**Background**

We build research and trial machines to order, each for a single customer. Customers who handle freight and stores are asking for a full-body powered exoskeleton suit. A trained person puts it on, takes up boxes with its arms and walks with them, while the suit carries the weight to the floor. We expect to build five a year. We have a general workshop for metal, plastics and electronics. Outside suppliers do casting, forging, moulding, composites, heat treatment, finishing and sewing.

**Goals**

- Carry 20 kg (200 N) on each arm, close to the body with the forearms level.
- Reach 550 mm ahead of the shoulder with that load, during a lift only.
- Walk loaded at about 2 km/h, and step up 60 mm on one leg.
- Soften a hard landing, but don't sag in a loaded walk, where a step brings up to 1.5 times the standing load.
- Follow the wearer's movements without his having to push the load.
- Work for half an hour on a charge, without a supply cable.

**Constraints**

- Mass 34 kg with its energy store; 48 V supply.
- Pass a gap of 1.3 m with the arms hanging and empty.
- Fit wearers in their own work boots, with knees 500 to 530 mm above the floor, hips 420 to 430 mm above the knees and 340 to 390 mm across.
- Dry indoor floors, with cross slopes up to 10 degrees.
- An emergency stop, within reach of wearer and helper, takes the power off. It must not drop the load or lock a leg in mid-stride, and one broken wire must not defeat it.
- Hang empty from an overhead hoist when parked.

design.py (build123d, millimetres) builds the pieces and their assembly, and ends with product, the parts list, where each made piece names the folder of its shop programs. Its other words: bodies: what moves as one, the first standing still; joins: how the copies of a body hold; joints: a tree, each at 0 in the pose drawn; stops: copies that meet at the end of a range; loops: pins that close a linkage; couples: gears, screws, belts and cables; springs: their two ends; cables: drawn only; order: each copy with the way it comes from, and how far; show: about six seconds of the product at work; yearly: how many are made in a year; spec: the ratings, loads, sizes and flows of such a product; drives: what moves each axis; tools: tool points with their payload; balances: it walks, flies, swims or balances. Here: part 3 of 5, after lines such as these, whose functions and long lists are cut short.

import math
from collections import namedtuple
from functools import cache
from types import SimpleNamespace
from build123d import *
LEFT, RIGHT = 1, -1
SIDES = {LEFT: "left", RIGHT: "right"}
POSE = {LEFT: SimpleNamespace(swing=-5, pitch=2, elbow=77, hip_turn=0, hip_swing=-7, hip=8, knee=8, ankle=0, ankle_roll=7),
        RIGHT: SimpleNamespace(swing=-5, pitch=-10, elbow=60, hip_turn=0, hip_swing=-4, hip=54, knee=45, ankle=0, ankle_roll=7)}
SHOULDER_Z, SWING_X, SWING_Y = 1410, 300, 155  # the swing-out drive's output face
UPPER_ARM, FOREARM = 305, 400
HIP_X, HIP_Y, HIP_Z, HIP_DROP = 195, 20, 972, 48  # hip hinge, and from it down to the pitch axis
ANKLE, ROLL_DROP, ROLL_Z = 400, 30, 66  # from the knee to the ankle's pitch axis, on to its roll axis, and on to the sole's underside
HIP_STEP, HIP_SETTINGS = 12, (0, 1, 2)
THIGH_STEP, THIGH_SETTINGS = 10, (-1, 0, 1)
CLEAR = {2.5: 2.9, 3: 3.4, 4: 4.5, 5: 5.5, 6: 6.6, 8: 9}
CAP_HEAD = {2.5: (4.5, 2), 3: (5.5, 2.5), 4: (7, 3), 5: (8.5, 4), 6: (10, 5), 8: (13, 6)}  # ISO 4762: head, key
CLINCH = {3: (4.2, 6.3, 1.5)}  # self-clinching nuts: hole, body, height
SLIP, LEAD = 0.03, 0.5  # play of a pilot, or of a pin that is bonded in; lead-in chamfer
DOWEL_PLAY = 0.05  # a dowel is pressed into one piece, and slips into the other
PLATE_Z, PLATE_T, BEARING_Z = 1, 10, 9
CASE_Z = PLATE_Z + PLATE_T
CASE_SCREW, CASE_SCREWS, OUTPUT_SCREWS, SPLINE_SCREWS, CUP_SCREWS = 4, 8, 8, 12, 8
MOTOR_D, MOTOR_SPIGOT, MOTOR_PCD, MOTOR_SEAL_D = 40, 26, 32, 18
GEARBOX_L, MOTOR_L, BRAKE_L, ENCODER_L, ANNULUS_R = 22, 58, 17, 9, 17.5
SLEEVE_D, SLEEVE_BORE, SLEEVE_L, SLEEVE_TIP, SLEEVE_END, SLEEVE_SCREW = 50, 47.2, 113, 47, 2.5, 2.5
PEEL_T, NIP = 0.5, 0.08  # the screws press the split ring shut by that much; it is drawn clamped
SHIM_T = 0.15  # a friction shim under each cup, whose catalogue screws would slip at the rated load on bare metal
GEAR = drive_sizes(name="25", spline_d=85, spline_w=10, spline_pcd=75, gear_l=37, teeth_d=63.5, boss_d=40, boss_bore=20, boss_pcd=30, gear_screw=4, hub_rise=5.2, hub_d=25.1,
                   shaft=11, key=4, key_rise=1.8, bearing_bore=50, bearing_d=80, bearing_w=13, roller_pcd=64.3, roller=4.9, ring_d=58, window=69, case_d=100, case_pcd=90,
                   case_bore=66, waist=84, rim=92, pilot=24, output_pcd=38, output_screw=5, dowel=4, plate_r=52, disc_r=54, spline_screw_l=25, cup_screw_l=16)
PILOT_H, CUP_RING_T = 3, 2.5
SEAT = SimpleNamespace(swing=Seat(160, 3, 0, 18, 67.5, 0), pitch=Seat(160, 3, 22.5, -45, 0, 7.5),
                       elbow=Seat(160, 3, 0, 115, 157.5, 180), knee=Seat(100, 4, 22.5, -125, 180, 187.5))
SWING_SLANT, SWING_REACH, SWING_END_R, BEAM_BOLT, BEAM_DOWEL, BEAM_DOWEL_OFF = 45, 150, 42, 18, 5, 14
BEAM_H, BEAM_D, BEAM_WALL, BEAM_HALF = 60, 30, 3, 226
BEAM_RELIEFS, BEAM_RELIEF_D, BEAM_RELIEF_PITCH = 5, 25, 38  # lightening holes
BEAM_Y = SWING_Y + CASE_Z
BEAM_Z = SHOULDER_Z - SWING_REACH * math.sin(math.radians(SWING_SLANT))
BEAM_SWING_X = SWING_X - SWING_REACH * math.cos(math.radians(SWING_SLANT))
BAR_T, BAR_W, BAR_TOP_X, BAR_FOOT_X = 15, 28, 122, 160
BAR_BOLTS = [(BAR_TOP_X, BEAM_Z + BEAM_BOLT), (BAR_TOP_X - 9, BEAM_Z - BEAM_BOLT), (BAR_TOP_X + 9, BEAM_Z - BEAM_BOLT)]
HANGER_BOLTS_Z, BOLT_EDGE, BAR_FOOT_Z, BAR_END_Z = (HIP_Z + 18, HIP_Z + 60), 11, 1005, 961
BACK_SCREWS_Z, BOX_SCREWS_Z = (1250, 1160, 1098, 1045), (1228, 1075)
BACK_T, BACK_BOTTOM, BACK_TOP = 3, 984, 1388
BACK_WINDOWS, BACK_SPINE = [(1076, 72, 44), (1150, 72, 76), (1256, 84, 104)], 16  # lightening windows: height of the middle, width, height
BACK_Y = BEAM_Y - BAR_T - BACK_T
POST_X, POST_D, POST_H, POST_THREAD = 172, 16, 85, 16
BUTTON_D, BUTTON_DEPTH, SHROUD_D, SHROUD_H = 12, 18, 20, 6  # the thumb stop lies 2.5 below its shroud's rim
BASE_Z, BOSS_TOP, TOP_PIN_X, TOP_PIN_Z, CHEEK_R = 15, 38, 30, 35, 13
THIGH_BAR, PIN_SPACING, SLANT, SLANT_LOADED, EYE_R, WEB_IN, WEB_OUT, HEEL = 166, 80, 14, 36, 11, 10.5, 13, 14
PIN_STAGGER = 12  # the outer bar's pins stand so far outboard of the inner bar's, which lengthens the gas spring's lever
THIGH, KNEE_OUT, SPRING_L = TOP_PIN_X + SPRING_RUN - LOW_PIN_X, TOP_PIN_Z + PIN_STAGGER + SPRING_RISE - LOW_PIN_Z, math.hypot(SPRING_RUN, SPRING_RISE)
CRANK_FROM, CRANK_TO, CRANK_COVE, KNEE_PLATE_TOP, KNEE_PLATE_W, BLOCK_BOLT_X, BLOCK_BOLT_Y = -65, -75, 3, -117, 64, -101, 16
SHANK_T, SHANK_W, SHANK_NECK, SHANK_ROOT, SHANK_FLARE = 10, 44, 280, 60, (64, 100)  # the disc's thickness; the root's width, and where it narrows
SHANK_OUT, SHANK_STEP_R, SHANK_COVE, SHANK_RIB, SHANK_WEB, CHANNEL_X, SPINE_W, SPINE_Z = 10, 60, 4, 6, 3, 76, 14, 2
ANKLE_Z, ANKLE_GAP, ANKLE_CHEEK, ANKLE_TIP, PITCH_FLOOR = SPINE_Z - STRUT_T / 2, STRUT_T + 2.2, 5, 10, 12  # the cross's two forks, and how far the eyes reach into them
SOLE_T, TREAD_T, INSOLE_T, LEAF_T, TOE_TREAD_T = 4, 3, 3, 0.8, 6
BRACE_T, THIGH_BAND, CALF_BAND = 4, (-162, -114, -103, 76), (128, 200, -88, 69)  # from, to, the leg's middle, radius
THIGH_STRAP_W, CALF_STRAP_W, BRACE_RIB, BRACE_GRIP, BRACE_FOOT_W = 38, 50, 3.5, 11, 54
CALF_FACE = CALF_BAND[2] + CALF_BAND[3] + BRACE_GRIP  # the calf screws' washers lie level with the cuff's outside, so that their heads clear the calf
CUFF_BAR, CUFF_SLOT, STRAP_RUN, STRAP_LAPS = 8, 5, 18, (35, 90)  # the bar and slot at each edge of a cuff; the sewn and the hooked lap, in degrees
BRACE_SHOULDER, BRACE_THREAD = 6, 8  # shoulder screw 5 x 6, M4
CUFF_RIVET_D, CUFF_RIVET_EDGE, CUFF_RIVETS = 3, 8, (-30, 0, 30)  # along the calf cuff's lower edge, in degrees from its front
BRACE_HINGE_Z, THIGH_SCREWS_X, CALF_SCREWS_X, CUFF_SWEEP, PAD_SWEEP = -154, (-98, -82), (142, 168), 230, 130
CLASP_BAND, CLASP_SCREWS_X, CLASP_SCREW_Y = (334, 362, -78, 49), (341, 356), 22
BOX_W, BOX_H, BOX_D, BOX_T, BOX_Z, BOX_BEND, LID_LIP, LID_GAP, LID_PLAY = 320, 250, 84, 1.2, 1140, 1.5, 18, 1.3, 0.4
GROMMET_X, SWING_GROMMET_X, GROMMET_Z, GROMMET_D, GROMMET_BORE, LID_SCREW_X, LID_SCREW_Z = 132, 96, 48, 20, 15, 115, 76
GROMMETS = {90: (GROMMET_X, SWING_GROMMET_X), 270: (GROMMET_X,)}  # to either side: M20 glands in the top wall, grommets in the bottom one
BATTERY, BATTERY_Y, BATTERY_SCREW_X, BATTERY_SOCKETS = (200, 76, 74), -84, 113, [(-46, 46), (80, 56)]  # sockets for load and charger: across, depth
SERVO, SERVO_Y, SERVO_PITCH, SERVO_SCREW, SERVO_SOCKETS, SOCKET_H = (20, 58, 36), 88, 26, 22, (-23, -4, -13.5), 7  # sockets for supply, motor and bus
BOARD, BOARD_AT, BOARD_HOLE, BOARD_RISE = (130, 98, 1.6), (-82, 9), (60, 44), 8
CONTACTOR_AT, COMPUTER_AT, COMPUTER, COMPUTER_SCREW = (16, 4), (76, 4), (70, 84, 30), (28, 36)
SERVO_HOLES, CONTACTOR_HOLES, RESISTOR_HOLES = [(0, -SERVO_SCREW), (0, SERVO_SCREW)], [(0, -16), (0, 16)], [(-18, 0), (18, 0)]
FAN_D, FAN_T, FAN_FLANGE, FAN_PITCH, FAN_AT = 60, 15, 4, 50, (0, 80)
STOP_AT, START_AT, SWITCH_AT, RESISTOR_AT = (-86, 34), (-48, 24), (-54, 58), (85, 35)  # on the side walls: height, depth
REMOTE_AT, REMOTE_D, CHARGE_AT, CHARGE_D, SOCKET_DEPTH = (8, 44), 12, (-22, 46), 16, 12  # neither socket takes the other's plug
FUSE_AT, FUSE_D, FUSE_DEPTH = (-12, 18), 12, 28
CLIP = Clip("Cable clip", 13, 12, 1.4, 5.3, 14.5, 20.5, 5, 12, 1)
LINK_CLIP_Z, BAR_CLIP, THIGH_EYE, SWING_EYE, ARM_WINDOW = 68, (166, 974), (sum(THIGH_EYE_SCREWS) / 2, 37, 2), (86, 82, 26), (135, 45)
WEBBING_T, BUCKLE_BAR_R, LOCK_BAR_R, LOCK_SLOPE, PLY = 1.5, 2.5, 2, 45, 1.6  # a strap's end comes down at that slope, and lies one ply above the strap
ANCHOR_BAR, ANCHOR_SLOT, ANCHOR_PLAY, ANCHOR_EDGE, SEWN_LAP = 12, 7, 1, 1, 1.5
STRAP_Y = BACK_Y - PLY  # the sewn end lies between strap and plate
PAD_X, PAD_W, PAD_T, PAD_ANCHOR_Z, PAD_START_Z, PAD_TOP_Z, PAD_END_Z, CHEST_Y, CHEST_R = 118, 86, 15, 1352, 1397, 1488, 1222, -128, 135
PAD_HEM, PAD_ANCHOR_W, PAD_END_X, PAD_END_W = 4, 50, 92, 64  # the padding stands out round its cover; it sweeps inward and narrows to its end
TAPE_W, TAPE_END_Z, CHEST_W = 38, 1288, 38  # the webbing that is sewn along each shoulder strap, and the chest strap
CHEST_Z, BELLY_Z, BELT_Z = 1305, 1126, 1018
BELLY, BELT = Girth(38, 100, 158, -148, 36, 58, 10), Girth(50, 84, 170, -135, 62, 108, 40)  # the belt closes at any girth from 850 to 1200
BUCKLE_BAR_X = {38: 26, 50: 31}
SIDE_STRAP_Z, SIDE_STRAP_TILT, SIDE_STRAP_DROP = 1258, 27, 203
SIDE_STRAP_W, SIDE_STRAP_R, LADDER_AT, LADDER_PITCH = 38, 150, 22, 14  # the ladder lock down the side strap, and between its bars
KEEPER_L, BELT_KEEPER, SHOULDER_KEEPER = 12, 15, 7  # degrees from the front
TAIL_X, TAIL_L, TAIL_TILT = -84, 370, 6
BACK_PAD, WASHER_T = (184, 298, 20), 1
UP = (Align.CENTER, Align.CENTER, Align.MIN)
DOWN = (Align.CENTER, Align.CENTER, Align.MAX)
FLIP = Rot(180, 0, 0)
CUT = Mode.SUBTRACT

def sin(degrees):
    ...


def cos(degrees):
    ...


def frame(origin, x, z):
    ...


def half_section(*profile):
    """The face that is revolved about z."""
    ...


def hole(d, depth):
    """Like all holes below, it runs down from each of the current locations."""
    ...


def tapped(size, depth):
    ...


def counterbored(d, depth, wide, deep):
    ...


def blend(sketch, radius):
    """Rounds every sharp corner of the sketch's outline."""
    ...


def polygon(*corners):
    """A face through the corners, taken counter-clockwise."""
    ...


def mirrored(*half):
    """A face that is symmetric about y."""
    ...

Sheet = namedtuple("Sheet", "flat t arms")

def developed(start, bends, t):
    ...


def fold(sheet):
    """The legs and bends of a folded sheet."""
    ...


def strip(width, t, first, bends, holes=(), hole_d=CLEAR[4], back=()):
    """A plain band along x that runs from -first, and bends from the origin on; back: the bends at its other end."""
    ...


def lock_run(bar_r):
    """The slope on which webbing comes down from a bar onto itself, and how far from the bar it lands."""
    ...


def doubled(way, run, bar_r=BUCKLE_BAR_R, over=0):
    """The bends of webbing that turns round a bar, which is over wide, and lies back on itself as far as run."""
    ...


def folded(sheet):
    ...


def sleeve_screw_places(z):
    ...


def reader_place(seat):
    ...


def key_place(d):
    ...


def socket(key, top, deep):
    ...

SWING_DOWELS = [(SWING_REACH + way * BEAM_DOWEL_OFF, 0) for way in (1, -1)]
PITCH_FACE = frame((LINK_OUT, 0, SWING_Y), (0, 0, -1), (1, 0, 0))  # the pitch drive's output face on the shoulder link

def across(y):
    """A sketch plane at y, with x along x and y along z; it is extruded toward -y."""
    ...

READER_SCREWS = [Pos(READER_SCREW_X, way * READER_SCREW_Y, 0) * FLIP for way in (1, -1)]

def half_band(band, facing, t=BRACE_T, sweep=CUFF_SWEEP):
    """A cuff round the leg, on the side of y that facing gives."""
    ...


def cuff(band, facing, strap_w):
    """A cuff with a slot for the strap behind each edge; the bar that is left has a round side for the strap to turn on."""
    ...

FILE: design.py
def cuff_bar_angle(band):
    """From the middle of a cuff's opening to the middle of each bar."""
    return 180 - CUFF_SWEEP / 2 + math.degrees(CUFF_BAR / 2 / band[3])


def brace_arm(*path, flanks=(-11, 11)):
    """A side arm through (x, z, its thickness toward +z)."""
    with BuildSketch(across(flanks[1])) as side:
        add(polygon(*[(x, z) for x, z, _ in path], *[(x, z + t) for x, z, t in path[::-1]]))
    extrude(side.sketch, amount=flanks[1] - flanks[0])


def brace_screw_holes(xs, face, band):
    """Large washers lie in a recess, and the key passes through the cuff's far side."""
    with BuildSketch(Plane.XY.offset(face - BRACE_GRIP)) as recess:
        with Locations((sum(xs) / 2, 0)):
            SlotCenterToCenter(xs[1] - xs[0], 15.6)
    extrude(recess.sketch, amount=-30, mode=CUT)
    with Locations(*[(x, 0, SPINE_Z) for x in xs]):
        hole(CLEAR[5], SPINE_Z - face + BRACE_GRIP)
    with Locations(*[(x, 0, band[2]) for x in xs]):
        hole(10.5, 100)


def make_right(left):
    """The mirror image of a left limb's piece."""
    with BuildPart() as right:
        mirror(left, Plane.XZ)
    return right.part


def make_thigh_brace():
    start, end, z, r = THIGH_BAND
    face = PLATE_Z - PLATE_T
    with BuildPart() as brace:
        add(cuff(THIGH_BAND, 1, THIGH_STRAP_W))
        add(half_band((start + 7, end - 4, z, r + BRACE_RIB), 1, BRACE_RIB + 1, 172))  # a rib behind the thigh ties the two side arms together
        inside, middle = z + r - 5, sum(THIGH_SCREWS_X) / 2
        brace_arm((start + 6, inside, 6), (end - 6, inside, 17), (middle, inside, 17), flanks=(-14, BRACE_FOOT_W / 2))
        with BuildSketch(Plane.YZ.offset(middle)):  # a broad foot bears on the plate
            add(polygon((BRACE_FOOT_W / 2, face), (-BRACE_FOOT_W / 2, face), (-BRACE_FOOT_W / 2, face - 8), (-14, inside), (BRACE_FOOT_W / 2, inside)))
        extrude(amount=19, both=True)
        with BuildSketch(Plane.XY.offset(face)), Locations((BLOCK_BOLT_X, 0)), GridLocations(0, 2 * BLOCK_BOLT_Y, 1, 2):  # for the end block's bolts, at any setting
            SlotCenterToCenter(2 * THIGH_STEP, CAP_HEAD[5][0] + 0.5)
        extrude(amount=-5.5, mode=CUT)
        boss_z, boss_t = BRACE_HINGE_Z - BRACE_SHOULDER + 0.1, BRACE_SHOULDER - 0.4
        brace_arm((start + 4, z - r + 1, 3.7), (end - 8, z - r - 4, 8.7), (end + 10, z - r - 4, 8.7), (-24, boss_z, boss_t), (0, boss_z, boss_t))
        with Locations((0, 0, boss_z)):
            Cylinder(15, boss_t, align=UP)
            Cylinder(2.65, BRACE_SHOULDER, align=UP, mode=CUT)
        brace_screw_holes(THIGH_SCREWS_X, face, THIGH_BAND)
    return brace.part


def cuff_rivets(facing):
    _, end, z, r = CALF_BAND
    return [Pos(end - CUFF_RIVET_EDGE, 0, z) * Rot(-facing * (90 + angle), 0, 0) * Pos(0, 0, r) for angle in CUFF_RIVETS]


def make_cuff_rivet():
    """It pins the hem of the calf pad's cloth, which is not drawn"""
    with BuildPart() as rivet:
        Cylinder(CUFF_RIVET_D, 1.4, align=UP)
        fillet(rivet.edges().group_by(Axis.Z)[-1], 1.2)
        Cylinder(CUFF_RIVET_D / 2 + 0.04, BRACE_T - 0.1, align=DOWN)
    return rivet.part


def make_calf_brace():
    start, end, z, r = CALF_BAND
    with BuildPart() as brace:
        add(cuff(CALF_BAND, -1, CALF_STRAP_W))
        with BuildSketch(Plane.YZ.offset(sum(CALF_SCREWS_X) / 2)):  # the foot bears on both ribs, and runs on into the cuff's front
            add(polygon((SHANK_W / 2, -SHANK_T), (-SHANK_W / 2, -SHANK_T), (-SHANK_W, z + r - 18), (10, z + r - 18), (10, z + r - 2), (SHANK_W / 2, -SHANK_T - 5)))
            with Locations((0, z)):
                Circle(r - 1, mode=CUT)
            with Locations((0, SPINE_Z)):  # a tongue stands on the spine, under the screws
                Rectangle(SPINE_W, SPINE_Z + SHANK_T, align=(Align.CENTER, Align.MAX))
        extrude(amount=24, both=True)
        brace_arm((0, BRACE_HINGE_Z, 6), (30, BRACE_HINGE_Z, 6), (start - 10, z - r - 4, 8.7), (start + 8, z - r - 4, 8.7), (start + 30, z - r + 1, 3.7))
        with Locations((0, 0, BRACE_HINGE_Z)):
            Cylinder(15, BRACE_THREAD, align=UP)
            Cylinder(2.5, BRACE_THREAD, align=UP, mode=CUT)
        brace_screw_holes(CALF_SCREWS_X, CALF_FACE, CALF_BAND)
        with Locations(*cuff_rivets(-1)):
            hole(CUFF_RIVET_D, BRACE_T + 1)
    return brace.part


def make_ankle_clasp():
    """It stands on the lower knee plate, clear of the strut, and reaches round the front of the ankle."""
    start, end, z, r = CLASP_BAND
    with BuildPart() as clasp:
        add(half_band(CLASP_BAND, -1, 2.5, 180))
        with BuildSketch(Plane.YZ.offset(start)):
            with Locations((-CLASP_SCREW_Y, SPINE_Z)):
                Rectangle(9, r, align=(Align.CENTER, Align.MAX))
            with Locations((0, z)):
                Circle(r - 1, mode=CUT)
        extrude(amount=end - start)
        with Locations(*[(x, -CLASP_SCREW_Y, SPINE_Z) for x in CLASP_SCREWS_X]):
            hole(2.3, 13)
    return clasp.part


def make_shoulder_screw():
    with BuildPart() as screw:
        top = BRACE_SHOULDER + 4
        revolve(half_section((0, -BRACE_THREAD), (2, -BRACE_THREAD, 0.4), (2, 0), (2.5, 0), (2.5, BRACE_SHOULDER), (4.5, BRACE_SHOULDER), (4.5, top, 0.4), (0, top)), Axis.Z)
        socket(2.5, top, 2)
    return screw.part


def cuff_strap_arc(band):
    """Between its two straight runs: the strap's inner radius, and how far its centre lies from the leg's."""
    angle, run = cuff_bar_angle(band), STRAP_RUN - CUFF_BAR / 2
    return band[3] - BRACE_T - WEBBING_T - 0.05 - run * cos(angle) / sin(angle), run / sin(angle)


def cuff_strap_sheet(band, width):
    """Hook-and-loop webbing. One end is sewn round its bar; the other is pulled through the far slot as tight as the leg needs, and pressed back on the strap."""
    radius, turn = cuff_strap_arc(band)[0], doubled(-1, STRAP_RUN, BRACE_T / 2, CUFF_BAR + 1)
    sewn, hooked = ([*turn, (-lap, radius + PLY, 4)] for lap in STRAP_LAPS)
    return strip(width, WEBBING_T, STRAP_RUN, [(2 * cuff_bar_angle(band), radius, STRAP_RUN), *hooked], back=sewn)


def make_cuff_strap(band, width):
    return folded(cuff_strap_sheet(band, width))


def cuff_pad_sheet(band):
    return strip(band[1] - band[0] - 4, 5, 5, [(PAD_SWEEP, band[3] - BRACE_T - 5, 5)])


def make_cuff_pad(band):
    return folded(cuff_pad_sheet(band))


def make_muscle_sensor():
    r = cuff_strap_arc(THIGH_BAND)[0]
    with BuildPart() as pad:
        Cylinder(16, 9, align=UP)
        fillet(pad.edges().group_by(Axis.Z)[-1], 4)
        with Locations(Location((0, 0, r), (0, 90, 0))):
            Cylinder(r, 40, mode=Mode.INTERSECT)
    return pad.part


def make_brace_insert():
    with BuildPart() as insert:
        revolve(half_section((2, 0), (2.5, 0), (2.5, -BRACE_THREAD), (2, -BRACE_THREAD)), Axis.Z)
    return insert.part


# ---------------------------------------------------------------- back frame, box and harness
# The frame's flat pieces are drawn with x across the back and y upward.

def bar_x(z):
    """The middle of a side bar at that height."""
    top, foot = BEAM_Z - BEAM_H / 2, BAR_FOOT_Z
    return BAR_TOP_X + (BAR_FOOT_X - BAR_TOP_X) * (top - z) / (top - foot)


def make_side_bar():
    top, neck, half, out = BEAM_Z + BEAM_H / 2, BEAM_Z - BEAM_H / 2, BAR_W / 2, HIP_X + HIP_SETTINGS[-1] * HIP_STEP + BOLT_EDGE
    low, knee = HANGER_BOLTS_Z[0] - BOLT_EDGE, HANGER_BOLTS_Z[1] + BOLT_EDGE
    with BuildPart() as bar:
        with BuildSketch() as outline:
            add(polygon((BAR_TOP_X - 12, top), (BAR_TOP_X - 20, neck), (bar_x(BAR_END_Z) - half, BAR_END_Z), (bar_x(BAR_END_Z) + half, BAR_END_Z), (out, low), (out, knee),
                        (bar_x(knee) + half, knee), (BAR_TOP_X + 20, neck), (BAR_TOP_X + 12, top)))
            blend(outline, 9)
        extrude(amount=BAR_T)
        with Locations((0, 0, BAR_T)):
            with Locations(*BAR_BOLTS):
                hole(8, BAR_T)
            with Locations(*[(HIP_X + k * HIP_STEP, z) for k in HIP_SETTINGS for z in HANGER_BOLTS_Z]):
                hole(CLEAR[8], BAR_T)
            with Locations(*[(bar_x(z), z) for z in BACK_SCREWS_Z + BOX_SCREWS_Z]):
                hole(5, BAR_T)
            with Locations(BAR_CLIP):
                hole(CLIP.screw, BAR_T)
    return bar.part


def beam_bolts():
    """(x, height above the beam's middle, size)"""
    return [(side * x, z, size) for side in SIDES for x, z, size in
            [(x, z - BEAM_Z, 8) for x, z in BAR_BOLTS] + [(BEAM_SWING_X + dx, dz, 6) for dx in (-BEAM_BOLT, BEAM_BOLT) for dz in (-BEAM_BOLT, BEAM_BOLT)]]


def make_beam():
    """A box section along x, its front face on y = 0. The bolts bear inside it, through holes in the far walls."""
    with BuildPart() as beam:
        with BuildSketch(Plane.YZ):
            with Locations((BEAM_D / 2, 0)):
                Rectangle(BEAM_D, BEAM_H)
                Rectangle(BEAM_D - 2 * BEAM_WALL, BEAM_H - 2 * BEAM_WALL, mode=CUT)
        extrude(amount=BEAM_HALF, both=True)
        for x, z, size in beam_bolts():
            with Locations(frame((x, BEAM_D, z), (1, 0, 0), (0, 1, 0))):
                counterbored(CLEAR[size], BEAM_D, CAP_HEAD[size][0] + 1, BEAM_WALL + 1)
        with Locations(*[frame((side * (SWING_X - x * cos(SWING_SLANT)), 0, (SWING_REACH - x) * sin(SWING_SLANT)), (1, 0, 0), (0, -1, 0)) for side in SIDES for x, _ in SWING_DOWELS]):
            hole(BEAM_DOWEL + DOWEL_PLAY, BEAM_WALL + 1)
        with Locations(*[Pos(side * POST_X, BEAM_D / 2, -BEAM_H / 2) * FLIP for side in SIDES]):
            counterbored(CLEAR[6], BEAM_H, 11, BEAM_WALL + 1)
        with Locations(frame((0, BEAM_D, 0), (1, 0, 0), (0, 1, 0))), GridLocations(BEAM_RELIEF_PITCH, 0, BEAM_RELIEFS, 1):
            hole(BEAM_RELIEF_D, BEAM_D)
    return beam.part


def tether_post_profile():
    return [(0, 0), (POST_D / 2, 0, LEAD), (POST_D / 2, POST_H, LEAD), (0, POST_H)]


def make_tether_post():
    with BuildPart() as post:
        revolve(half_section(*tether_post_profile()), Axis.Z)
        with Locations(FLIP, Pos(0, 0, POST_H)):
            tapped(6, POST_THREAD)
    return post.part


def anchor_bars(side):
    """The middle of each bar, with x along its strap, and the strap's width."""
    half = ANCHOR_BAR / 2
    return [(Pos(side * (BELLY.start + half), BELLY_Z), BELLY.width), (Pos(side * (BELT.start + half), BELT_Z), BELT.width), (Pos(side * PAD_X, PAD_ANCHOR_Z + half) * Rot(0, 0, 90), PAD_ANCHOR_W),
            (Pos(side * PAD_END_X, SIDE_STRAP_Z) * Rot(0, 0, side * SIDE_STRAP_TILT - 90) * Pos(SIDE_STRAP_DROP + half, 0), SIDE_STRAP_W)]


def anchor_slots():
    with BuildSketch() as slots:
        for bar, width in anchor_bars(LEFT) + anchor_bars(RIGHT):
            with Locations(bar), GridLocations(ANCHOR_BAR + ANCHOR_SLOT, 0, 2, 1):
                RectangleRounded(ANCHOR_SLOT, width + 2 * ANCHOR_PLAY, ANCHOR_PLAY)
    return slots.sketch


def back_plate_sheet():
    wing = [spot(anchor_bars(LEFT)[-1][0], x, y)[:2] for x, y in ((22, -26), (22, 29), (-20, 29))]
    with BuildSketch() as flat:
        add(mirrored((0, BACK_BOTTOM), (120, BACK_BOTTOM), (165, 1026), *wing, (150, 1135), (138, 1262), (156, 1335), (156, BACK_TOP), (78, BACK_TOP), (54, 1345), (0, 1345)))
        blend(flat, 10)
        for z, wide, high in BACK_WINDOWS:
            with Locations((0, z)), GridLocations(wide + BACK_SPINE, 0, 2, 1):
                RectangleRounded(wide, high, 14, mode=CUT)
        with Locations(*[(side * bar_x(z), z) for side in SIDES for z in BACK_SCREWS_Z]):
            Circle(CLEAR[5] / 2, mode=CUT)
        add(anchor_slots(), mode=CUT)
    return Sheet(flat.sketch, BACK_T, [])


def make_back_plate():
    with BuildPart() as plate:
        add(fold(back_plate_sheet()))
        slots = [slot.center() for slot in anchor_slots().faces()]
        rims = [rim for face in plate.faces().filter_by(Plane.XY) for rim in face.inner_wires() if any((rim.bounding_box().center() - slot).length < ANCHOR_SLOT for slot in slots)]
        fillet([edge for rim in rims for edge in rim.edges()], ANCHOR_EDGE)
    return plate.part


def back_pad_sheet():
    half, low = BACK_PAD[0] / 2, BELT_Z + BELT.width / 2 + 3
    top = low + BACK_PAD[1]
    with BuildSketch() as flat:
        add(mirrored((0, low), (half + 4, low), (half - 8, 1170), (half + 14, top), (52, top), (24, top - 34), (0, top - 34)))
        blend(flat, 16)
    return Sheet(flat.sketch, BACK_PAD[2], [])


def make_back_pad():
    return folded(back_pad_sheet())


def anchored(width, run, radius):
    """The bends of a strap's end that turns round its bar, comes back under the strap for run, and follows it into its first bend until the lap is long enough."""
    bar_r = (BACK_T + PLY) / 2
    rest = SEWN_LAP * width - (run - ANCHOR_BAR - lock_run(bar_r)[1])
    return [*doubled(-1, run, bar_r, ANCHOR_BAR), (-round(math.degrees(rest / (radius + PLY))), radius + PLY, 2)]


def girth_sheet(girth):
    """Half a belt: from the back plate round the flank, through its buckle's ladder lock, and back as the end that is pulled."""
    back, front = girth.back_r + WEBBING_T, girth.front_r + WEBBING_T
    first, run = girth.side - back - girth.start, girth.side - front - BUCKLE_BAR_X[girth.width]
    bends = [(90, girth.back_r, STRAP_Y - girth.front - back - front), (90, girth.front_r, run), *doubled(-1, run), (-girth.spare, girth.front_r + PLY, 4)]
    return strip(girth.width, WEBBING_T, first, bends, back=anchored(girth.width, first, girth.back_r))


def make_girth(girth):
    return folded(girth_sheet(girth))


def hip_pad_sheet():
    """It lines the belt over the hip bone."""
    t = 10
    return strip(BELT.width + 18, t, 10, [(90, BELT.back_r - t, girth_sheet(BELT).arms[0][2][0][2]), (35, BELT.front_r - t, t)])


def make_hip_pad():
    return folded(hip_pad_sheet())


def over_shoulder(depth):
    """The bends of a layer whose inside lies that far under the strap's outside."""
    back, front = PAD_TOP_Z - PAD_START_Z, CHEST_R
    return [(90, back - depth, STRAP_Y - CHEST_Y - back - front), (90, front - depth, PAD_TOP_Z - front - PAD_END_Z)]


def swept(sheet, side, hem, neck=()):
    """A layer of a shoulder strap, hem narrower all round than the padding. On the chest it sweeps inward to its round end; neck: its edge toward the anchor."""
    bounds, half, tip, shift = sheet.flat.bounding_box(), PAD_W / 2 - hem, PAD_END_W / 2 - hem, side * (PAD_X - PAD_END_X)
    end, chest = bounds.max.X - hem, bounds.max.X - (CHEST_Z + CHEST_W / 2 - PAD_END_Z)
    edge = [*(neck or [(bounds.min.X, half)]), (chest, half)]
    with BuildSketch() as flat:
        add(polygon(*edge, (end, shift + tip), (end, shift - tip), *[(x, -y) for x, y in edge[::-1]]))
        fillet(flat.vertices().group_by(Axis.X)[-2], 120)
        fillet(flat.vertices().group_by(Axis.X)[-1], 26 - hem)
    return sheet._replace(flat=flat.sketch)


def shoulder_strap_sheet(side):
    run, bends = PAD_START_Z - PAD_ANCHOR_Z, over_shoulder(WEBBING_T)
    band = strip(PAD_W, WEBBING_T, run, bends, back=anchored(PAD_ANCHOR_W, run, bends[0][1]))
    return swept(band, side, PAD_HEM, [(band.flat.bounding_box().min.X, PAD_ANCHOR_W / 2), (-run / 2, PAD_ANCHOR_W / 2), (-2, PAD_W / 2 - PAD_HEM)])


def make_shoulder_strap(side):
    return folded(shoulder_strap_sheet(side))


def shoulder_pad_sheet(side):
    return swept(strip(PAD_W, PAD_T, 20, over_shoulder(WEBBING_T + PAD_T)), side, 0)


def make_shoulder_pad(side):
    return folded(shoulder_pad_sheet(side))


def shoulder_tape_sheet():
    """From the top of the shoulder down to the chest strap, whose pull it takes."""
    return strip(TAPE_W, WEBBING_T, 40, [(90, CHEST_R, PAD_TOP_Z - CHEST_R - TAPE_END_Z)])


def make_shoulder_tape():
    return folded(shoulder_tape_sheet())


def make_shoulder_keeper():
    """A three-bar keeper that bridges the tape, whose face lies on z = 0."""
    with BuildPart() as keeper:
        with BuildSketch(Plane.XY.offset(-WEBBING_T)):
            RectangleRounded(34, TAPE_W + 10, 4)
            with GridLocations(14, 0, 2, 1):
                RectangleRounded(9, TAPE_W, 2, mode=CUT)
        extrude(amount=WEBBING_T + 4)
        Box(40, TAPE_W + 1, WEBBING_T, align=DOWN, mode=CUT)
    return keeper.part


SIDE_STRAP_BEND = SIDE_STRAP_DROP - SIDE_STRAP_R - WEBBING_T  # from the shoulder strap to where it turns round the flank


def side_strap_sheet():
    """From its ladder lock, where its free end draws the shoulder strap down, round the flank and round a bar of the back plate's wing."""
    small, run, slope = WEBBING_T, SIDE_STRAP_BEND - LADDER_AT, lock_run(ANCHOR_BAR / 2)[0]
    loop = [(-90, small, ANCHOR_BAR - 2 * small), (-90, small, BACK_T), (-LOCK_SLOPE, ANCHOR_BAR / 2, slope), (LOCK_SLOPE, LOCK_BAR_R, SEWN_LAP * SIDE_STRAP_W)]
    bends = [(90, SIDE_STRAP_R, BACK_Y + BACK_T - CHEST_Y - SIDE_STRAP_R - ANCHOR_EDGE), *loop]
    return strip(SIDE_STRAP_W, WEBBING_T, run, bends, back=[*doubled(-1, run), (-25, SIDE_STRAP_R + PLY, 4)])


def make_side_strap():
    return folded(side_strap_sheet())


def lock_tab_sheet():
    """It holds the ladder lock on the shoulder strap."""
    return strip(SIDE_STRAP_W, WEBBING_T, 28, doubled(1, 28))


def make_lock_tab():
    return folded(lock_tab_sheet())


def chest_strap_sheet():
    run = PAD_X + TAPE_W / 2 + 4 - BUCKLE_BAR_X[CHEST_W]
    return strip(CHEST_W, WEBBING_T, run, doubled(1, 0.6 * run))


def make_chest_strap():
    return folded(chest_strap_sheet())


def strap_tail_sheet():
    return strip(25, WEBBING_T, TAIL_L, [])


def make_strap_tail():
    return folded(strap_tail_sheet())


def lock_bars(x, way, width):
    """The bar that a strap turns round, and the one that pinches its free end on the strap as soon as that is taut."""
    with Locations(Location((x, 0, 0), (90, 0, 0))):
        add(Solid.make_cylinder(BUCKLE_BAR_R, width + 2, Plane.XY.offset(-width / 2 - 1)))
    with Locations(Location((x + way * lock_run(BUCKLE_BAR_R)[1], 0, PLY + LOCK_BAR_R - BUCKLE_BAR_R), (90, 0, 0))):
        add(Solid.make_cylinder(LOCK_BAR_R, width + 2, Plane.XY.offset(-width / 2 - 1)))


def make_buckle(width, plug):
    """Half of a side-release buckle, shut, with a ladder lock; the strap's bar lies along y, on z = 0."""
    way, bar, wide = 1 if plug else -1, BUCKLE_BAR_X[width], width + 7
    with BuildPart() as half:
        with BuildSketch():
            with Locations((way * (bar + 11 + 0.1) / 2 + 4, 0)):
                RectangleRounded(bar + 11 - 8 * way, wide, 2.5)
            with Locations((way * (bar + 3), 0)):
                Rectangle(20, width + 1, mode=CUT)
            if not plug:
                with Locations((-5, wide / 2 + 2), (-5, -wide / 2 - 2)):  # where the fingers press the prongs
                    Circle(7, mode=CUT)
        extrude(amount=4.5, both=True)
        lock_bars(way * bar, way, width)
        with Locations((8.5, 0, 0)):
            Box(bar - 4 + 0.2 * (not plug), 0.55 * width + 0.2 * (not plug), 5 + 0.2 * (not plug), align=(Align.MAX, Align.CENTER, Align.CENTER), mode=Mode.ADD if plug else CUT)
    return half.part


def make_ladder_lock():
    with BuildPart() as lock:
        with BuildSketch(Plane.XZ):
            with Locations((4 - LADDER_PITCH / 2, 0)):
                SlotCenterToCenter(LADDER_PITCH + 8, 8)
        extrude(amount=SIDE_STRAP_W / 2 + 3.5, both=True)
        Box(100, SIDE_STRAP_W + 1, 10, mode=CUT)
        lock_bars(0, 1, SIDE_STRAP_W)
        with Locations(Location((-LADDER_PITCH, 0, 0), (90, 0, 0))):
            Cylinder(BUCKLE_BAR_R, SIDE_STRAP_W + 2)
    return lock.part


def make_strap_keeper(width, thick):
    """A loop round layers that run along x, with their outer face on z = 0."""
    with BuildPart() as loop:
        with BuildSketch(Plane.YZ):
            with Locations((0, -thick / 2 - 0.1)):
                RectangleRounded(width + 5, thick + 4.2, 2.5)
                Rectangle(width + 1, thick + 0.2, mode=CUT)
        extrude(amount=KEEPER_L / 2, both=True)
    return loop.part


def wall_place(heading, along, depth):
    """A place on the outside of one of the box's walls, z outward."""
    reach = BOX_W / 2 if heading % 180 == 0 else BOX_H / 2
    return Rot(0, 0, heading) * frame((reach, along, depth), (0, 1, 0), (1, 0, 0))


def servo_places():
    return [((k - 3.5) * SERVO_PITCH, SERVO_Y) for k in range(8)]


def grid(centre, half):
    return [(centre[0] + i * half[0], centre[1] + j * half[1]) for i in (-1, 1) for j in (-1, 1)]


BATTERY_SCREWS = grid((0, BATTERY_Y), (BATTERY_SCREW_X, 12))


def box_floor_screws():
    return ([(x, y + way * SERVO_SCREW) for x, y in servo_places() for way in (1, -1)] + grid(COMPUTER_AT, COMPUTER_SCREW)
            + [(CONTACTOR_AT[0], CONTACTOR_AT[1] + way * 16) for way in (1, -1)])


def box_sheet():
    outer = BOX_BEND + BOX_T
    bends = [(90, BOX_BEND, BOX_D - outer)]
    x, y, wall = BOX_W / 2 - outer, BOX_H / 2 - outer, developed(0, bends, BOX_T)

    def on_wall(heading, *spots):
        return Locations(*[Rot(0, 0, heading) * Pos((x if heading % 180 == 0 else y) + wall - BOX_D + depth, along) for along, depth in spots])

    with BuildSketch() as flat:
        Rectangle(2 * (x + wall), 2 * y - 2)
        Rectangle(2 * x - 2, 2 * (y + wall))
        for heading, xs in GROMMETS.items():
            with on_wall(heading, *[(side * at, GROMMET_Z) for side in SIDES for at in xs]):
                Circle((GROMMET_D + 0.2) / 2, mode=CUT)
            with on_wall(heading, (-LID_SCREW_X, LID_SCREW_Z), (LID_SCREW_X, LID_SCREW_Z)):
                Circle(CLINCH[3][0] / 2, mode=CUT)
        with on_wall(0, STOP_AT):
            Circle(16.2 / 2, mode=CUT)
        with on_wall(0, SWITCH_AT):
            Circle(6.2 / 2, mode=CUT)
        for at, d in ((START_AT, BUTTON_D), (REMOTE_AT, REMOTE_D), (CHARGE_AT, CHARGE_D), (FUSE_AT, FUSE_D)):
            with on_wall(0, at):
                Circle(d / 2 + 0.1, mode=CUT)
        with on_wall(180, *[(-RESISTOR_AT[0] + way * 18, RESISTOR_AT[1]) for way in (1, -1)]):
            Circle(CLEAR[3] / 2, mode=CUT)
        for heading in (0, 180):  # air inlets
            with on_wall(heading, *[(cos(heading) * (30 + 8 * k), 40) for k in range(4)]):
                SlotOverall(44, 4, mode=CUT)
        with Locations(*box_floor_screws()):
            Circle(CLEAR[3] / 2, mode=CUT)
        with Locations(*grid(BOARD_AT, BOARD_HOLE), *BATTERY_SCREWS):
            Circle(CLINCH[3][0] / 2, mode=CUT)
        with Locations(*[(side * bar_x(z), z - BOX_Z) for side in SIDES for z in BOX_SCREWS_Z]):
            Circle(CLEAR[5] / 2, mode=CUT)
    return Sheet(flat.sketch, BOX_T, [(heading, x if heading % 180 == 0 else y, bends) for heading in (0, 180, 90, 270)])


def make_box():
    return folded(box_sheet())

def lid_sheet():
    """Drawn from its outer face, lips up."""
    y, bends = BOX_H / 2 + LID_PLAY - BOX_BEND, [(90, BOX_BEND, LID_LIP - BOX_BEND - BOX_T)]
    end = developed(y, bends, BOX_T)
    with BuildSketch() as flat:
        RectangleRounded(BOX_W, 2 * end, 3)
        with Locations(*grid((0, 0), (LID_SCREW_X, end - LID_LIP + BOX_T + LID_GAP + BOX_D - LID_SCREW_Z))):
            Circle(CLEAR[3] / 2, mode=CUT)
        with Locations(*grid(FAN_AT, (FAN_PITCH / 2, FAN_PITCH / 2))):
            Circle(CLEAR[4] / 2, mode=CUT)
        for k in range(-3, 4):
            with Locations((FAN_AT[0], FAN_AT[1] + 7 * k)):
                SlotOverall(2 * math.sqrt(27 ** 2 - (7 * k) ** 2), 4.5, mode=CUT)
    return Sheet(flat.sketch, BOX_T, [(heading, y, bends) for heading in (90, 270)])


def make_lid():
    return folded(lid_sheet())


def battery_clamp_sheet():
    """A hat over the battery, with a lip above and below it; drawn from its top, legs up. Its thin legs and lips give to the pack's tolerance."""
    outer = BOX_BEND + BOX_T
    x, bends = BATTERY[0] / 2 + 0.2 - BOX_BEND, [(90, BOX_BEND, BATTERY[2] + BOX_T - 2 * outer), (-90, BOX_BEND, 17)]
    y, lips = BATTERY[1] / 2 + 0.2 - BOX_BEND, [(90, BOX_BEND, 12)]
    end = developed(x, bends, BOX_T)
    with BuildSketch() as flat:
        RectangleRounded(2 * end, 40, 3)
        RectangleRounded(50, 2 * developed(y, lips, BOX_T), 3)
        with Locations(*grid((0, 0), (end - 17 + BATTERY_SCREW_X - (x + outer + BOX_BEND), 12))):
            Circle(CLEAR[3] / 2, mode=CUT)
    return Sheet(flat.sketch, BOX_T, [(90, y, lips), (270, y, lips), (0, x, bends), (180, x, bends)])


def make_battery_clamp():
    return folded(battery_clamp_sheet())


def make_power_board():
    with BuildPart() as board:
        with BuildSketch():
            Rectangle(*BOARD[:2])
            with Locations(*grid((0, 0), BOARD_HOLE)):
                Circle(1.6, mode=CUT)
        extrude(amount=BOARD[2])
    return board.part


def make_module(size, screws=(), fins=0, sockets=()):
    """A bought electronic unit in its case, tapped M3 from below, with sockets (x, y, length, width) on top."""
    with BuildPart() as module:
        Box(*size, align=UP)
        fillet(module.edges().filter_by(Axis.Z), 2)
        if fins:
            with Locations((0, 0, size[2])), GridLocations(5, 1, fins, 1):
                Box(2.5, size[1] - 34, 8, mode=CUT)
        for x, y, length, width in sockets:
            with Locations((x, y, size[2])):
                Box(length, width, SOCKET_H, align=UP)
        if screws:
            with Locations(FLIP), Locations(*screws):
                hole(3, 6)
    return module.part


def make_servo_drive():
    return make_module(SERVO, SERVO_HOLES, 0, [(0, y, 16, 8) for y in SERVO_SOCKETS])


def make_battery():
    with BuildPart() as battery:
        Box(*BATTERY, align=UP)
        fillet(battery.edges(), 4)
        with Locations(*[frame((x, BATTERY[1] / 2, z), (1, 0, 0), (0, 1, 0)) for x, z in BATTERY_SOCKETS]):
            Box(16, 8, SOCKET_H, align=UP)
        with Locations(frame((BATTERY[0] / 2, SWITCH_AT[0] - BATTERY_Y, SWITCH_AT[1] - BOX_T), (0, 1, 0), (1, 0, 0))):  # for the main switch
            Box(6, 8, SOCKET_H, align=UP)
    return battery.part


def make_p_clip(c):
    r, b = c.bore / 2 + c.t / 2, 1 + c.t / 2  # to the middle of the band: the loop, the upper leg's bend
    zl, zu = r + c.t / 2, 1.5 * c.t + 0.2
    fall = math.asin((zl - zu - b) / (r + b))
    xb = (r + b) * math.cos(fall)
    deg = math.degrees(fall)
    with BuildPart() as band:
        with BuildLine(Plane.XZ) as path:
            Line((c.end, c.t / 2), (0, c.t / 2))
            CenterArc((0, zl), r, -90, -270 - deg)
            CenterArc((xb, zu + b), b, 180 - deg, 90 + deg)
            Line((xb, zu), (c.end, zu))
        with BuildSketch(Plane(origin=(c.end, 0, c.t / 2), x_dir=(0, 1, 0), z_dir=(-1, 0, 0))):
            Rectangle(c.width, c.t)
        sweep(path=path.line)
        with Locations((c.reach, 0)):
            Cylinder(c.hole / 2, 10, mode=CUT)
        fillet(band.edges().filter_by(Axis.Z).group_by(Axis.X)[-1], 0.4 * c.width)  # the legs' rounded ends
    return band.part


def make_fan():
    with BuildPart() as fan:
        with BuildSketch():
            RectangleRounded(FAN_D, FAN_D, 4)
            Circle(FAN_D / 2 - 1.5, mode=CUT)
            Circle(12)
            with PolarLocations(20, 7):
                Rectangle(19, 2, rotation=18)
            with Locations(*grid((0, 0), (FAN_PITCH / 2, FAN_PITCH / 2))):
                Circle(4.3 / 2, mode=CUT)
        extrude(amount=FAN_T)
        with BuildSketch(Plane.XY.offset(FAN_FLANGE)):  # the open corners
            Rectangle(2 * FAN_D, 2 * FAN_D)
            Circle(FAN_D / 2 - 0.3, mode=CUT)
        extrude(amount=FAN_T - 2 * FAN_FLANGE, mode=CUT)
    return fan.part


def make_stop_button():
    """A 16 mm panel button with its collar on z = 0."""
    with BuildPart() as button:
        revolve(half_section((0, -28), (7.5, -28), (7.5, -9.5), (8, -9.5), (8, 0), (10, 0), (10, 5, 1), (6, 5), (6, 13), (15, 15), (15, 23), (10, 27), (0, 27)), Axis.Z)
    return button.part


def make_main_switch():
    """A miniature toggle switch without its nut; its case seats behind the panel on z = 0, and the lead covers its solder lugs."""
    with BuildPart() as switch:
        Box(13.2, 7.9, 9.7, align=DOWN)
        revolve(half_section((0, 0), (3, 0), (3, 9), (1.2, 9), (1.5, 19.5, 0.6), (0, 19.5)), Axis.Z)
    return switch.part


def make_gland():
    """Body, insert and dome nut, tightened; the insert's several holes are drawn as one"""
    with BuildPart() as gland:
        revolve(half_section((0, -8), (GROMMET_D / 2, -8, LEAD), (GROMMET_D / 2, 0), (12, 0), (12, 27, 3.5), (0, 27)), Axis.Z)
        for z, high in ((1, 5.5), (9, 11)):
            with BuildSketch(Plane.XY.offset(z)):
                RegularPolygon(25 / 2, 6, major_radius=False)
            extrude(amount=high)
        Cylinder(CLIP.bore / 2, 60, mode=CUT)
    return gland.part


def make_lock_nut():
    """ISO 10511 M4."""
    with BuildPart() as nut:
        add(make_nut(4, 7, 3.2))
        revolve(half_section((2, 3.2), (3.3, 3.2), (2.8, 5), (2, 5)), Axis.Z)
    return nut.part


def make_panel_socket(d):
    r = d / 2
    with BuildPart() as body:
        revolve(half_section((0, -SOCKET_DEPTH), (r, -SOCKET_DEPTH), (r, 0), (r + 1.5, 0), (r + 1.5, 1.5), (r, 1.5), (r, 7), (r - 1.3, 7), (r - 1.3, 0), (0, 0)), Axis.Z)
    return body.part


def make_fuse_holder():
    """With its collar on z = 0 and its cap outside; the wires cover its solder lugs."""
    r = FUSE_D / 2
    with BuildPart() as holder:
        revolve(half_section((0, -FUSE_DEPTH), (r - 1, -FUSE_DEPTH), (r - 1, -10), (r, -10), (r, 0), (7.5, 0), (7.5, 2), (6, 2), (6, 9, 1), (0, 9)), Axis.Z)
    return holder.part


def make_screw_plug(d, length):
    """Screwed onto a panel socket's collar: the charging socket's cap, or the plug that closes the stop loop while no remote stop is in use."""
    r = d / 2
    with BuildPart() as plug:
        revolve(half_section((r, 2), (r + 1.5, 2, LEAD), (r + 1.5, 10, LEAD), (r, 10), (r, length, 1.5), (0, length), (0, 0.5), (r - 1.5, 0.5), (r - 1.5, 7), (r, 7)), Axis.Z)
    return plug.part


def make_nut(size, flats, high):
    with BuildPart() as nut:
        with BuildSketch():
            RegularPolygon(flats / 2, 6, major_radius=False)
            Circle(size / 2, mode=CUT)
        extrude(amount=high)
    return nut.part


def make_standoff():
    with BuildPart() as standoff:
        revolve(half_section((1.5, 0), (2.1, 0), (2.1, BOARD_RISE), (1.5, BOARD_RISE)), Axis.Z)
    return standoff.part


def make_grommet():
    """Drawn as it grips the sheet."""
    r, lip = GROMMET_D / 2 + 0.1, GROMMET_D / 2 + 2.5
    with BuildPart() as grommet:
        revolve(half_section((GROMMET_BORE / 2, 2, 0.8), (lip, 2, 1), (lip, 0), (r, 0), (r, -BOX_T), (lip - 1.7, -BOX_T), (r - 0.5, -BOX_T - 2.5), (GROMMET_BORE / 2, -BOX_T - 2.5)), Axis.Z)
    return grommet.part


def make_tube_plug():
    with BuildPart() as plug:
        Box(BEAM_D, BEAM_H, 3, align=UP)
        chamfer(plug.edges().group_by(Axis.Z)[-1], 1.5)
        Box(BEAM_D - 2 * BEAM_WALL + 0.08, BEAM_H - 2 * BEAM_WALL + 0.08, 7, align=DOWN)  # tight in the beam
        Box(BEAM_D - 2 * BEAM_WALL - 4, BEAM_H - 2 * BEAM_WALL - 4, 7, align=DOWN, mode=CUT)
    return plug.part


# ---------------------------------------------------------------- where each copy lies, what it moves with, and in which order it goes in

PLACES, BODIES, JOINS, JOINTS, COUPLES, DRIVES, LOOPS, STOPS, SPRINGS, CABLES, ORDER = {}, {"frame": []}, [], [], [], [], [], [], [], [], []
STANDARD = {}  # screws and dowels by their names


def spot(place, *xyz):
    return [round(v, 3) for v in (place * Pos(*xyz)).position]


def aim(place, *xyz):
    return [round(v, 6) for v in ((place * Pos(*xyz)).position - place.position).normalized()]


def lay(piece, place, body):
    PLACES.setdefault(piece, []).append(place)
    BODIES.setdefault(body, []).append(f"{piece}-{len(PLACES[piece])}")
    return BODIES[body][-1]


def step(steps, copies, place, way=(0, 0, 1), travel=60, **more):
    steps.append({"put": list(copies), **(more or {"from": aim(place, *way), "travel": travel})})


def way_out(place, *legs):
    """A way out of several straight moves, each a direction in the place's frame and a travel."""
    return [[way * travel for way in aim(place, *axis)] for axis, travel in legs]


def put(steps, piece, places, body, way=(0, 0, 1), travel=60, **more):
    """Copies of one piece that come in together; way is taken in the first one's own frame."""
    many = places if isinstance(places, list) else [places]
    copies = [lay(piece, place, body) for place in many]
    step(steps, copies, many[0], way, travel, **more)
    return copies if isinstance(places, list) else copies[0]


def screws(steps, standard, size, length, places, body, travel=0):
    """Screws in metal are set in medium threadlocker; those of the drives are class 12.9, and sealed under their heads where they pass the grease room."""
    name = f"{standard} {'' if standard == 'TAPPING' else 'M'}{size}x{length}"
    piece = {"ISO4762": "Cap screw", "ISO7380": "Button screw", "ISO10642": "Countersunk screw", "TAPPING": "Tapping screw"}[standard] + " " + name.split()[1]
    STANDARD[piece] = name
    return put(steps, piece, list(places), body, travel=length + 3 + travel)


def pressed(steps, piece, places, body, host, way=(0, 0, 1), travel=25):
    copies = put(steps, piece, places, body, way, travel)
    JOINS.extend([copy, host, "press"] for copy in copies)
    return copies


def bonded(steps, piece, place, body, host):
    """A stop pin, set in its reamed hole with retaining compound."""
    pin = put(steps, piece, place, body, travel=25)
    JOINS.append([pin, host, "glue"])
    return pin


def dowels(steps, d, length, places, body, host):
    """Pins of m6 in the host's reamed H7 holes, driven in with retaining compound. The mating piece slips over them."""
    STANDARD[f"Dowel {d}x{length}"] = f"ISO2338 {d}x{length}"
    pressed(steps, f"Dowel {d}x{length}", places, body, host, travel=length + 3)


def group(steps, name, inner, place, way=(0, 0, 1), travel=100):
    steps.append({"group": name, "steps": inner})
    step(steps, ["@" + name], place, way, travel)


def circle(place, pcd, count, z, phase=0, flipped=False):
    return [place * Rot(0, 0, phase + 360 * k / count) * Pos(pcd / 2, 0, z) * (FLIP if flipped else Location()) for k in range(count)]


def joint(name, on, moves, place, axis, span=None, now=0, kind="hinge", **more):
    JOINTS.append({"name": name, "type": kind, "on": on, "moves": moves, "at": spot(place, 0, 0, 0), "axis": aim(place, *axis), **({"range": [end - now for end in span]} if span else {}), **more})


def clip(steps, c, place, body):
    """The place is the screw's, and the cables pass at +x."""
    legs = 2 * c.t + 0.2
    put(steps, c.name, place * Pos(c.reach, 0, 0) * Rot(0, 0, 180), body, travel=20)
    put(steps, f"Washer M{c.screw}", place * Pos(0, 0, legs), body, travel=15)
    screws(steps, "ISO7380", c.screw, c.screw_l, [place * Pos(0, 0, legs + c.washer_t)], body)


def encoder(steps, place, body):
    put(steps, "Encoder reader", place, body, (0, 0, -1), 20)
    screws(steps, "ISO4762", 2.5, 6, [place * screw * Pos(0, 0, 1.8) for screw in READER_SCREWS], body)


def skeleton(side, rise=0):
    """The frames of one side. On the limbs x runs along the link and z outward."""
    q, f, outward = POSE[side], SimpleNamespace(), frame((0, 0, 0), (0, 0, -1), (side, 0, 0))
    swing = (side * SWING_X, SWING_Y, SHOULDER_Z + rise)
    f.swing = frame(swing, (-side * cos(SWING_SLANT), 0, -sin(SWING_SLANT)), (0, 1, 0))
    f.swing_out = frame(swing, (side * cos(q.swing), 0, sin(q.swing)), (0, 1, 0))
    f.link = f.swing_out * FLIP
    f.pitch_out = f.link * PITCH_FACE
    f.upper = f.pitch_out * Rot(0, 0, -side * (90 + q.pitch))
    f.elbow = f.upper * Pos(UPPER_ARM, 0, 0)
    f.fore = f.elbow * Rot(0, 0, -side * q.elbow)
    f.pelvis = Pos(side * HIP_X, HIP_Y, HIP_Z + rise)
    f.turned = f.pelvis * Rot(0, 0, side * q.hip_turn)
    f.fork = f.turned * Rot(0, 0, 90 - side * 90)
    f.hip = f.turned * Rot(0, -side * q.hip_swing, 0) * Pos(0, 0, -HIP_DROP) * outward
    f.thigh = f.hip * Rot(0, 0, -side * q.hip)
    f.bar = f.thigh * Pos(TOP_PIN_X, 0, TOP_PIN_Z + PIN_STAGGER) * Rot(0, -SLANT, 0)
    f.knee = f.thigh * Pos(THIGH, 0, KNEE_OUT)
    f.shank = f.knee * Rot(0, 0, side * q.knee)
    f.cross = f.shank * Pos(ANKLE, 0, ANKLE_Z) * Rot(0, 0, -side * q.ankle)
    f.roll = f.cross * Pos(ROLL_DROP, 0, 0)
    f.sole = f.roll * Rot(0, -90 - q.ankle_roll, 0) * Pos(0, 0, -ROLL_Z)
    return f


RISE = TREAD_T - skeleton(LEFT).sole.position.Z  # the left tread lies on the floor
TORSO = Pos(0, 0, RISE)
FRAMES = {side: skeleton(side, RISE) for side in SIDES}
FRONT = TORSO * frame((0, BEAM_Y, 0), (1, 0, 0), (0, -1, 0))  # the beam's front face: x to the left, y up, z forward
BOX = TORSO * frame((0, BEAM_Y, BOX_Z), (-1, 0, 0), (0, 1, 0))

# Motor 0.24 N m rated and 0.85 peak, planetary stage at 90 %, strain-wave gear at 65 % (160 to 1) or 70 % (100 to 1); the peaks are the gears' own limits.
# Arms 480 to 1 and 8000 rpm: 20 kg is carried with the upper arm hanging, and reached out only for a lift.
RATING = SimpleNamespace(swing=(67, 176, 60), pitch=(67, 176, 90), elbow=(67, 176, 90), knee=(60, 157, 200))


def drive(steps, name, axis, side, case, out, fixed, moving, plate, sense):
    """Builds one drive and screws it to its plate. case and out are the frames of the two links on its axis; sense is the way the output turns about the case's z as the joint's angle grows, 1 or -1."""
    seat, braked = getattr(SEAT, axis), axis != "knee"  # a knee must never lock: without power it turns against its motor's damping
    d, kind = GEAR, "Knee" if axis == "knee" else "Arm"
    gear, wave, rotor = case * Pos(0, 0, d.spline_z), name + " wave generator", name + " rotor"
    motor, unit, inner = case * Rot(0, 0, seat.outlet) * Pos(0, 0, d.motor_z), [], []

    clocked = Rot(0, 0, -seat.phase)  # both of the case's bolt circles start here
    put(unit, f"Gear case {d.name}", case * clocked, fixed)
    rings = [lay(f"Output bearing {d.name} {ring} ring", place * Pos(0, 0, BEARING_Z), body) for ring, place, body in (("outer", case, fixed), ("inner", out, moving))]
    step(unit, rings, case, (0, 0, -1))
    hub = put(unit, f"Output hub {d.name}", out, moving)
    put(unit, f"Friction shim {d.name}", out * Pos(0, 0, d.cup_z - SHIM_T), moving)
    cup = put(unit, f"{kind} flexspline", out * Pos(0, 0, d.spline_z), moving)
    put(unit, f"Cup ring {d.name}", out * Pos(0, 0, d.boss_top), moving)
    screws(unit, "ISO4762", d.gear_screw, d.cup_screw_l, circle(out, d.boss_pcd, CUP_SCREWS, d.boss_top + CUP_RING_T), moving)
    put(unit, f"{kind} circular spline", gear * clocked, fixed)

    adapter = put(inner, f"Motor adapter {d.name}", case * Rot(0, 0, seat.outlet), fixed)
    JOINS.append([put(inner, "Shaft seal", motor * Pos(0, 0, -6), fixed, (0, 0, -1), 30), adapter, "press"])
    tail = GEARBOX_L + MOTOR_L
    parts = [("gearbox ring", 0, fixed), ("gearbox carrier", 0, wave), ("motor case", 0, fixed), ("motor stator", 0, fixed), ("motor rotor", 0, rotor), ("motor encoder", tail + BRAKE_L * braked, fixed),
             *[("brake", tail, fixed), ("brake disc", tail + 0.3, rotor)] * braked]
    made = {part: lay(f"{kind} {part}", motor * Pos(0, 0, z), body) for part, z, body in parts}
    step(inner, made.values(), motor)
    screws(inner, "ISO4762", 3, 10, circle(motor, MOTOR_PCD, 4, -6, 45, True), fixed)
    put(inner, f"Key {d.key}x10", motor * key_place(d), wave, travel=5)
    generator = put(inner, f"{kind} wave generator", gear * Rot(0, 0, seat.outlet), wave, (0, 0, -1), 30)
    put(inner, "End washer", gear * Pos(0, 0, -1), wave, (0, 0, -1), 20)
    screws(inner, "ISO4762", 3, 8, [gear * Pos(0, 0, -1) * FLIP], wave)
    put(unit, f"Case O ring {d.name}", case * Pos(0, 0, d.rim_z + 0.6), fixed, travel=20)
    group(unit, name + " motor", inner, case, travel=40)
    screws(unit, "ISO4762", d.gear_screw, d.spline_screw_l, circle(case, d.spline_pcd, SPLINE_SCREWS, d.flange_top, seat.outlet), fixed)
    put(unit, "Vented motor sleeve" if axis == "elbow" else "Motor sleeve", motor, fixed, travel=120)
    for place in sleeve_screw_places(0):
        screws(unit, "ISO7380", SLEEVE_SCREW, 4, [motor * place], fixed)
    put(unit, "Inner bearing shim", out * Pos(0, 0, BEARING_Z - PEEL_T), moving, (0, 0, -1), 30)
    JOINS.append([put(unit, f"Encoder ring {d.name}", out, moving, (0, 0, -1), 30), hub, "glue"])  # its steel carrier is set in retaining compound
    dowels(unit, d.dowel, 12, circle(out, d.output_pcd, 2, 6, 90, True), moving, hub)

    bonded(steps, "Drive stop pin", case * Rot(0, 0, side * seat.stop) * Pos(d.case_pcd / 2, 0, CASE_Z) * FLIP, fixed, plate)
    encoder(steps, case * reader_place(seat), fixed)
    put(steps, "Outer bearing shim", case * Pos(0, 0, BEARING_Z - PEEL_T), fixed, travel=20)
    group(steps, name + " drive", unit, case)
    screws(steps, "ISO4762", CASE_SCREW, 16, circle(case, d.case_pcd, CASE_SCREWS, PLATE_Z + 4.4, seat.phase, True), fixed)

    for body in (wave, rotor):
        joint(body, fixed, body, case, (0, 0, sense))
    COUPLES.append({"follows": wave, "drive": name, "ratio": -seat.ratio, "between": [generator, cup], "unit": True})
    COUPLES.append({"follows": rotor, "drive": wave, "ratio": seat.stage, "between": [made["motor rotor"], made["gearbox carrier"]], "unit": True})
    DRIVES.append({"joint": name, "by": [made["motor stator"], made["motor rotor"]], **dict(zip(("rated", "peak", "speed"), getattr(RATING, axis))), "brake": braked})


def on_hub(steps, d, out, t, body, cap, high):
    """The screws that hold a link on its hub, and the cap over them."""
    screws(steps, "ISO4762", d.output_screw, t + 10, circle(out, d.output_pcd, OUTPUT_SCREWS, -t, 22.5, True), body)
    put(steps, cap, out * FLIP * Pos(0, 0, t), body, travel=30)
    screws(steps, "ISO4762", 4, 5 * ((high + t - PILOT_H + 6) // 5), [out * FLIP * Pos(0, 0, t + high - 3)], body)


def shell(steps, piece, place, pillars, body):
    put(steps, piece, place, body, travel=200)
    screws(steps, "TAPPING", 2.9, 16, [place * Pos(x, y, PLATE_Z + 4.4) * FLIP for x, y in pillars], body)


CAP = SimpleNamespace(swing=(33, 11), pitch=(52, 22), elbow=(53, 10), knee=(52, 11))  # radius, height
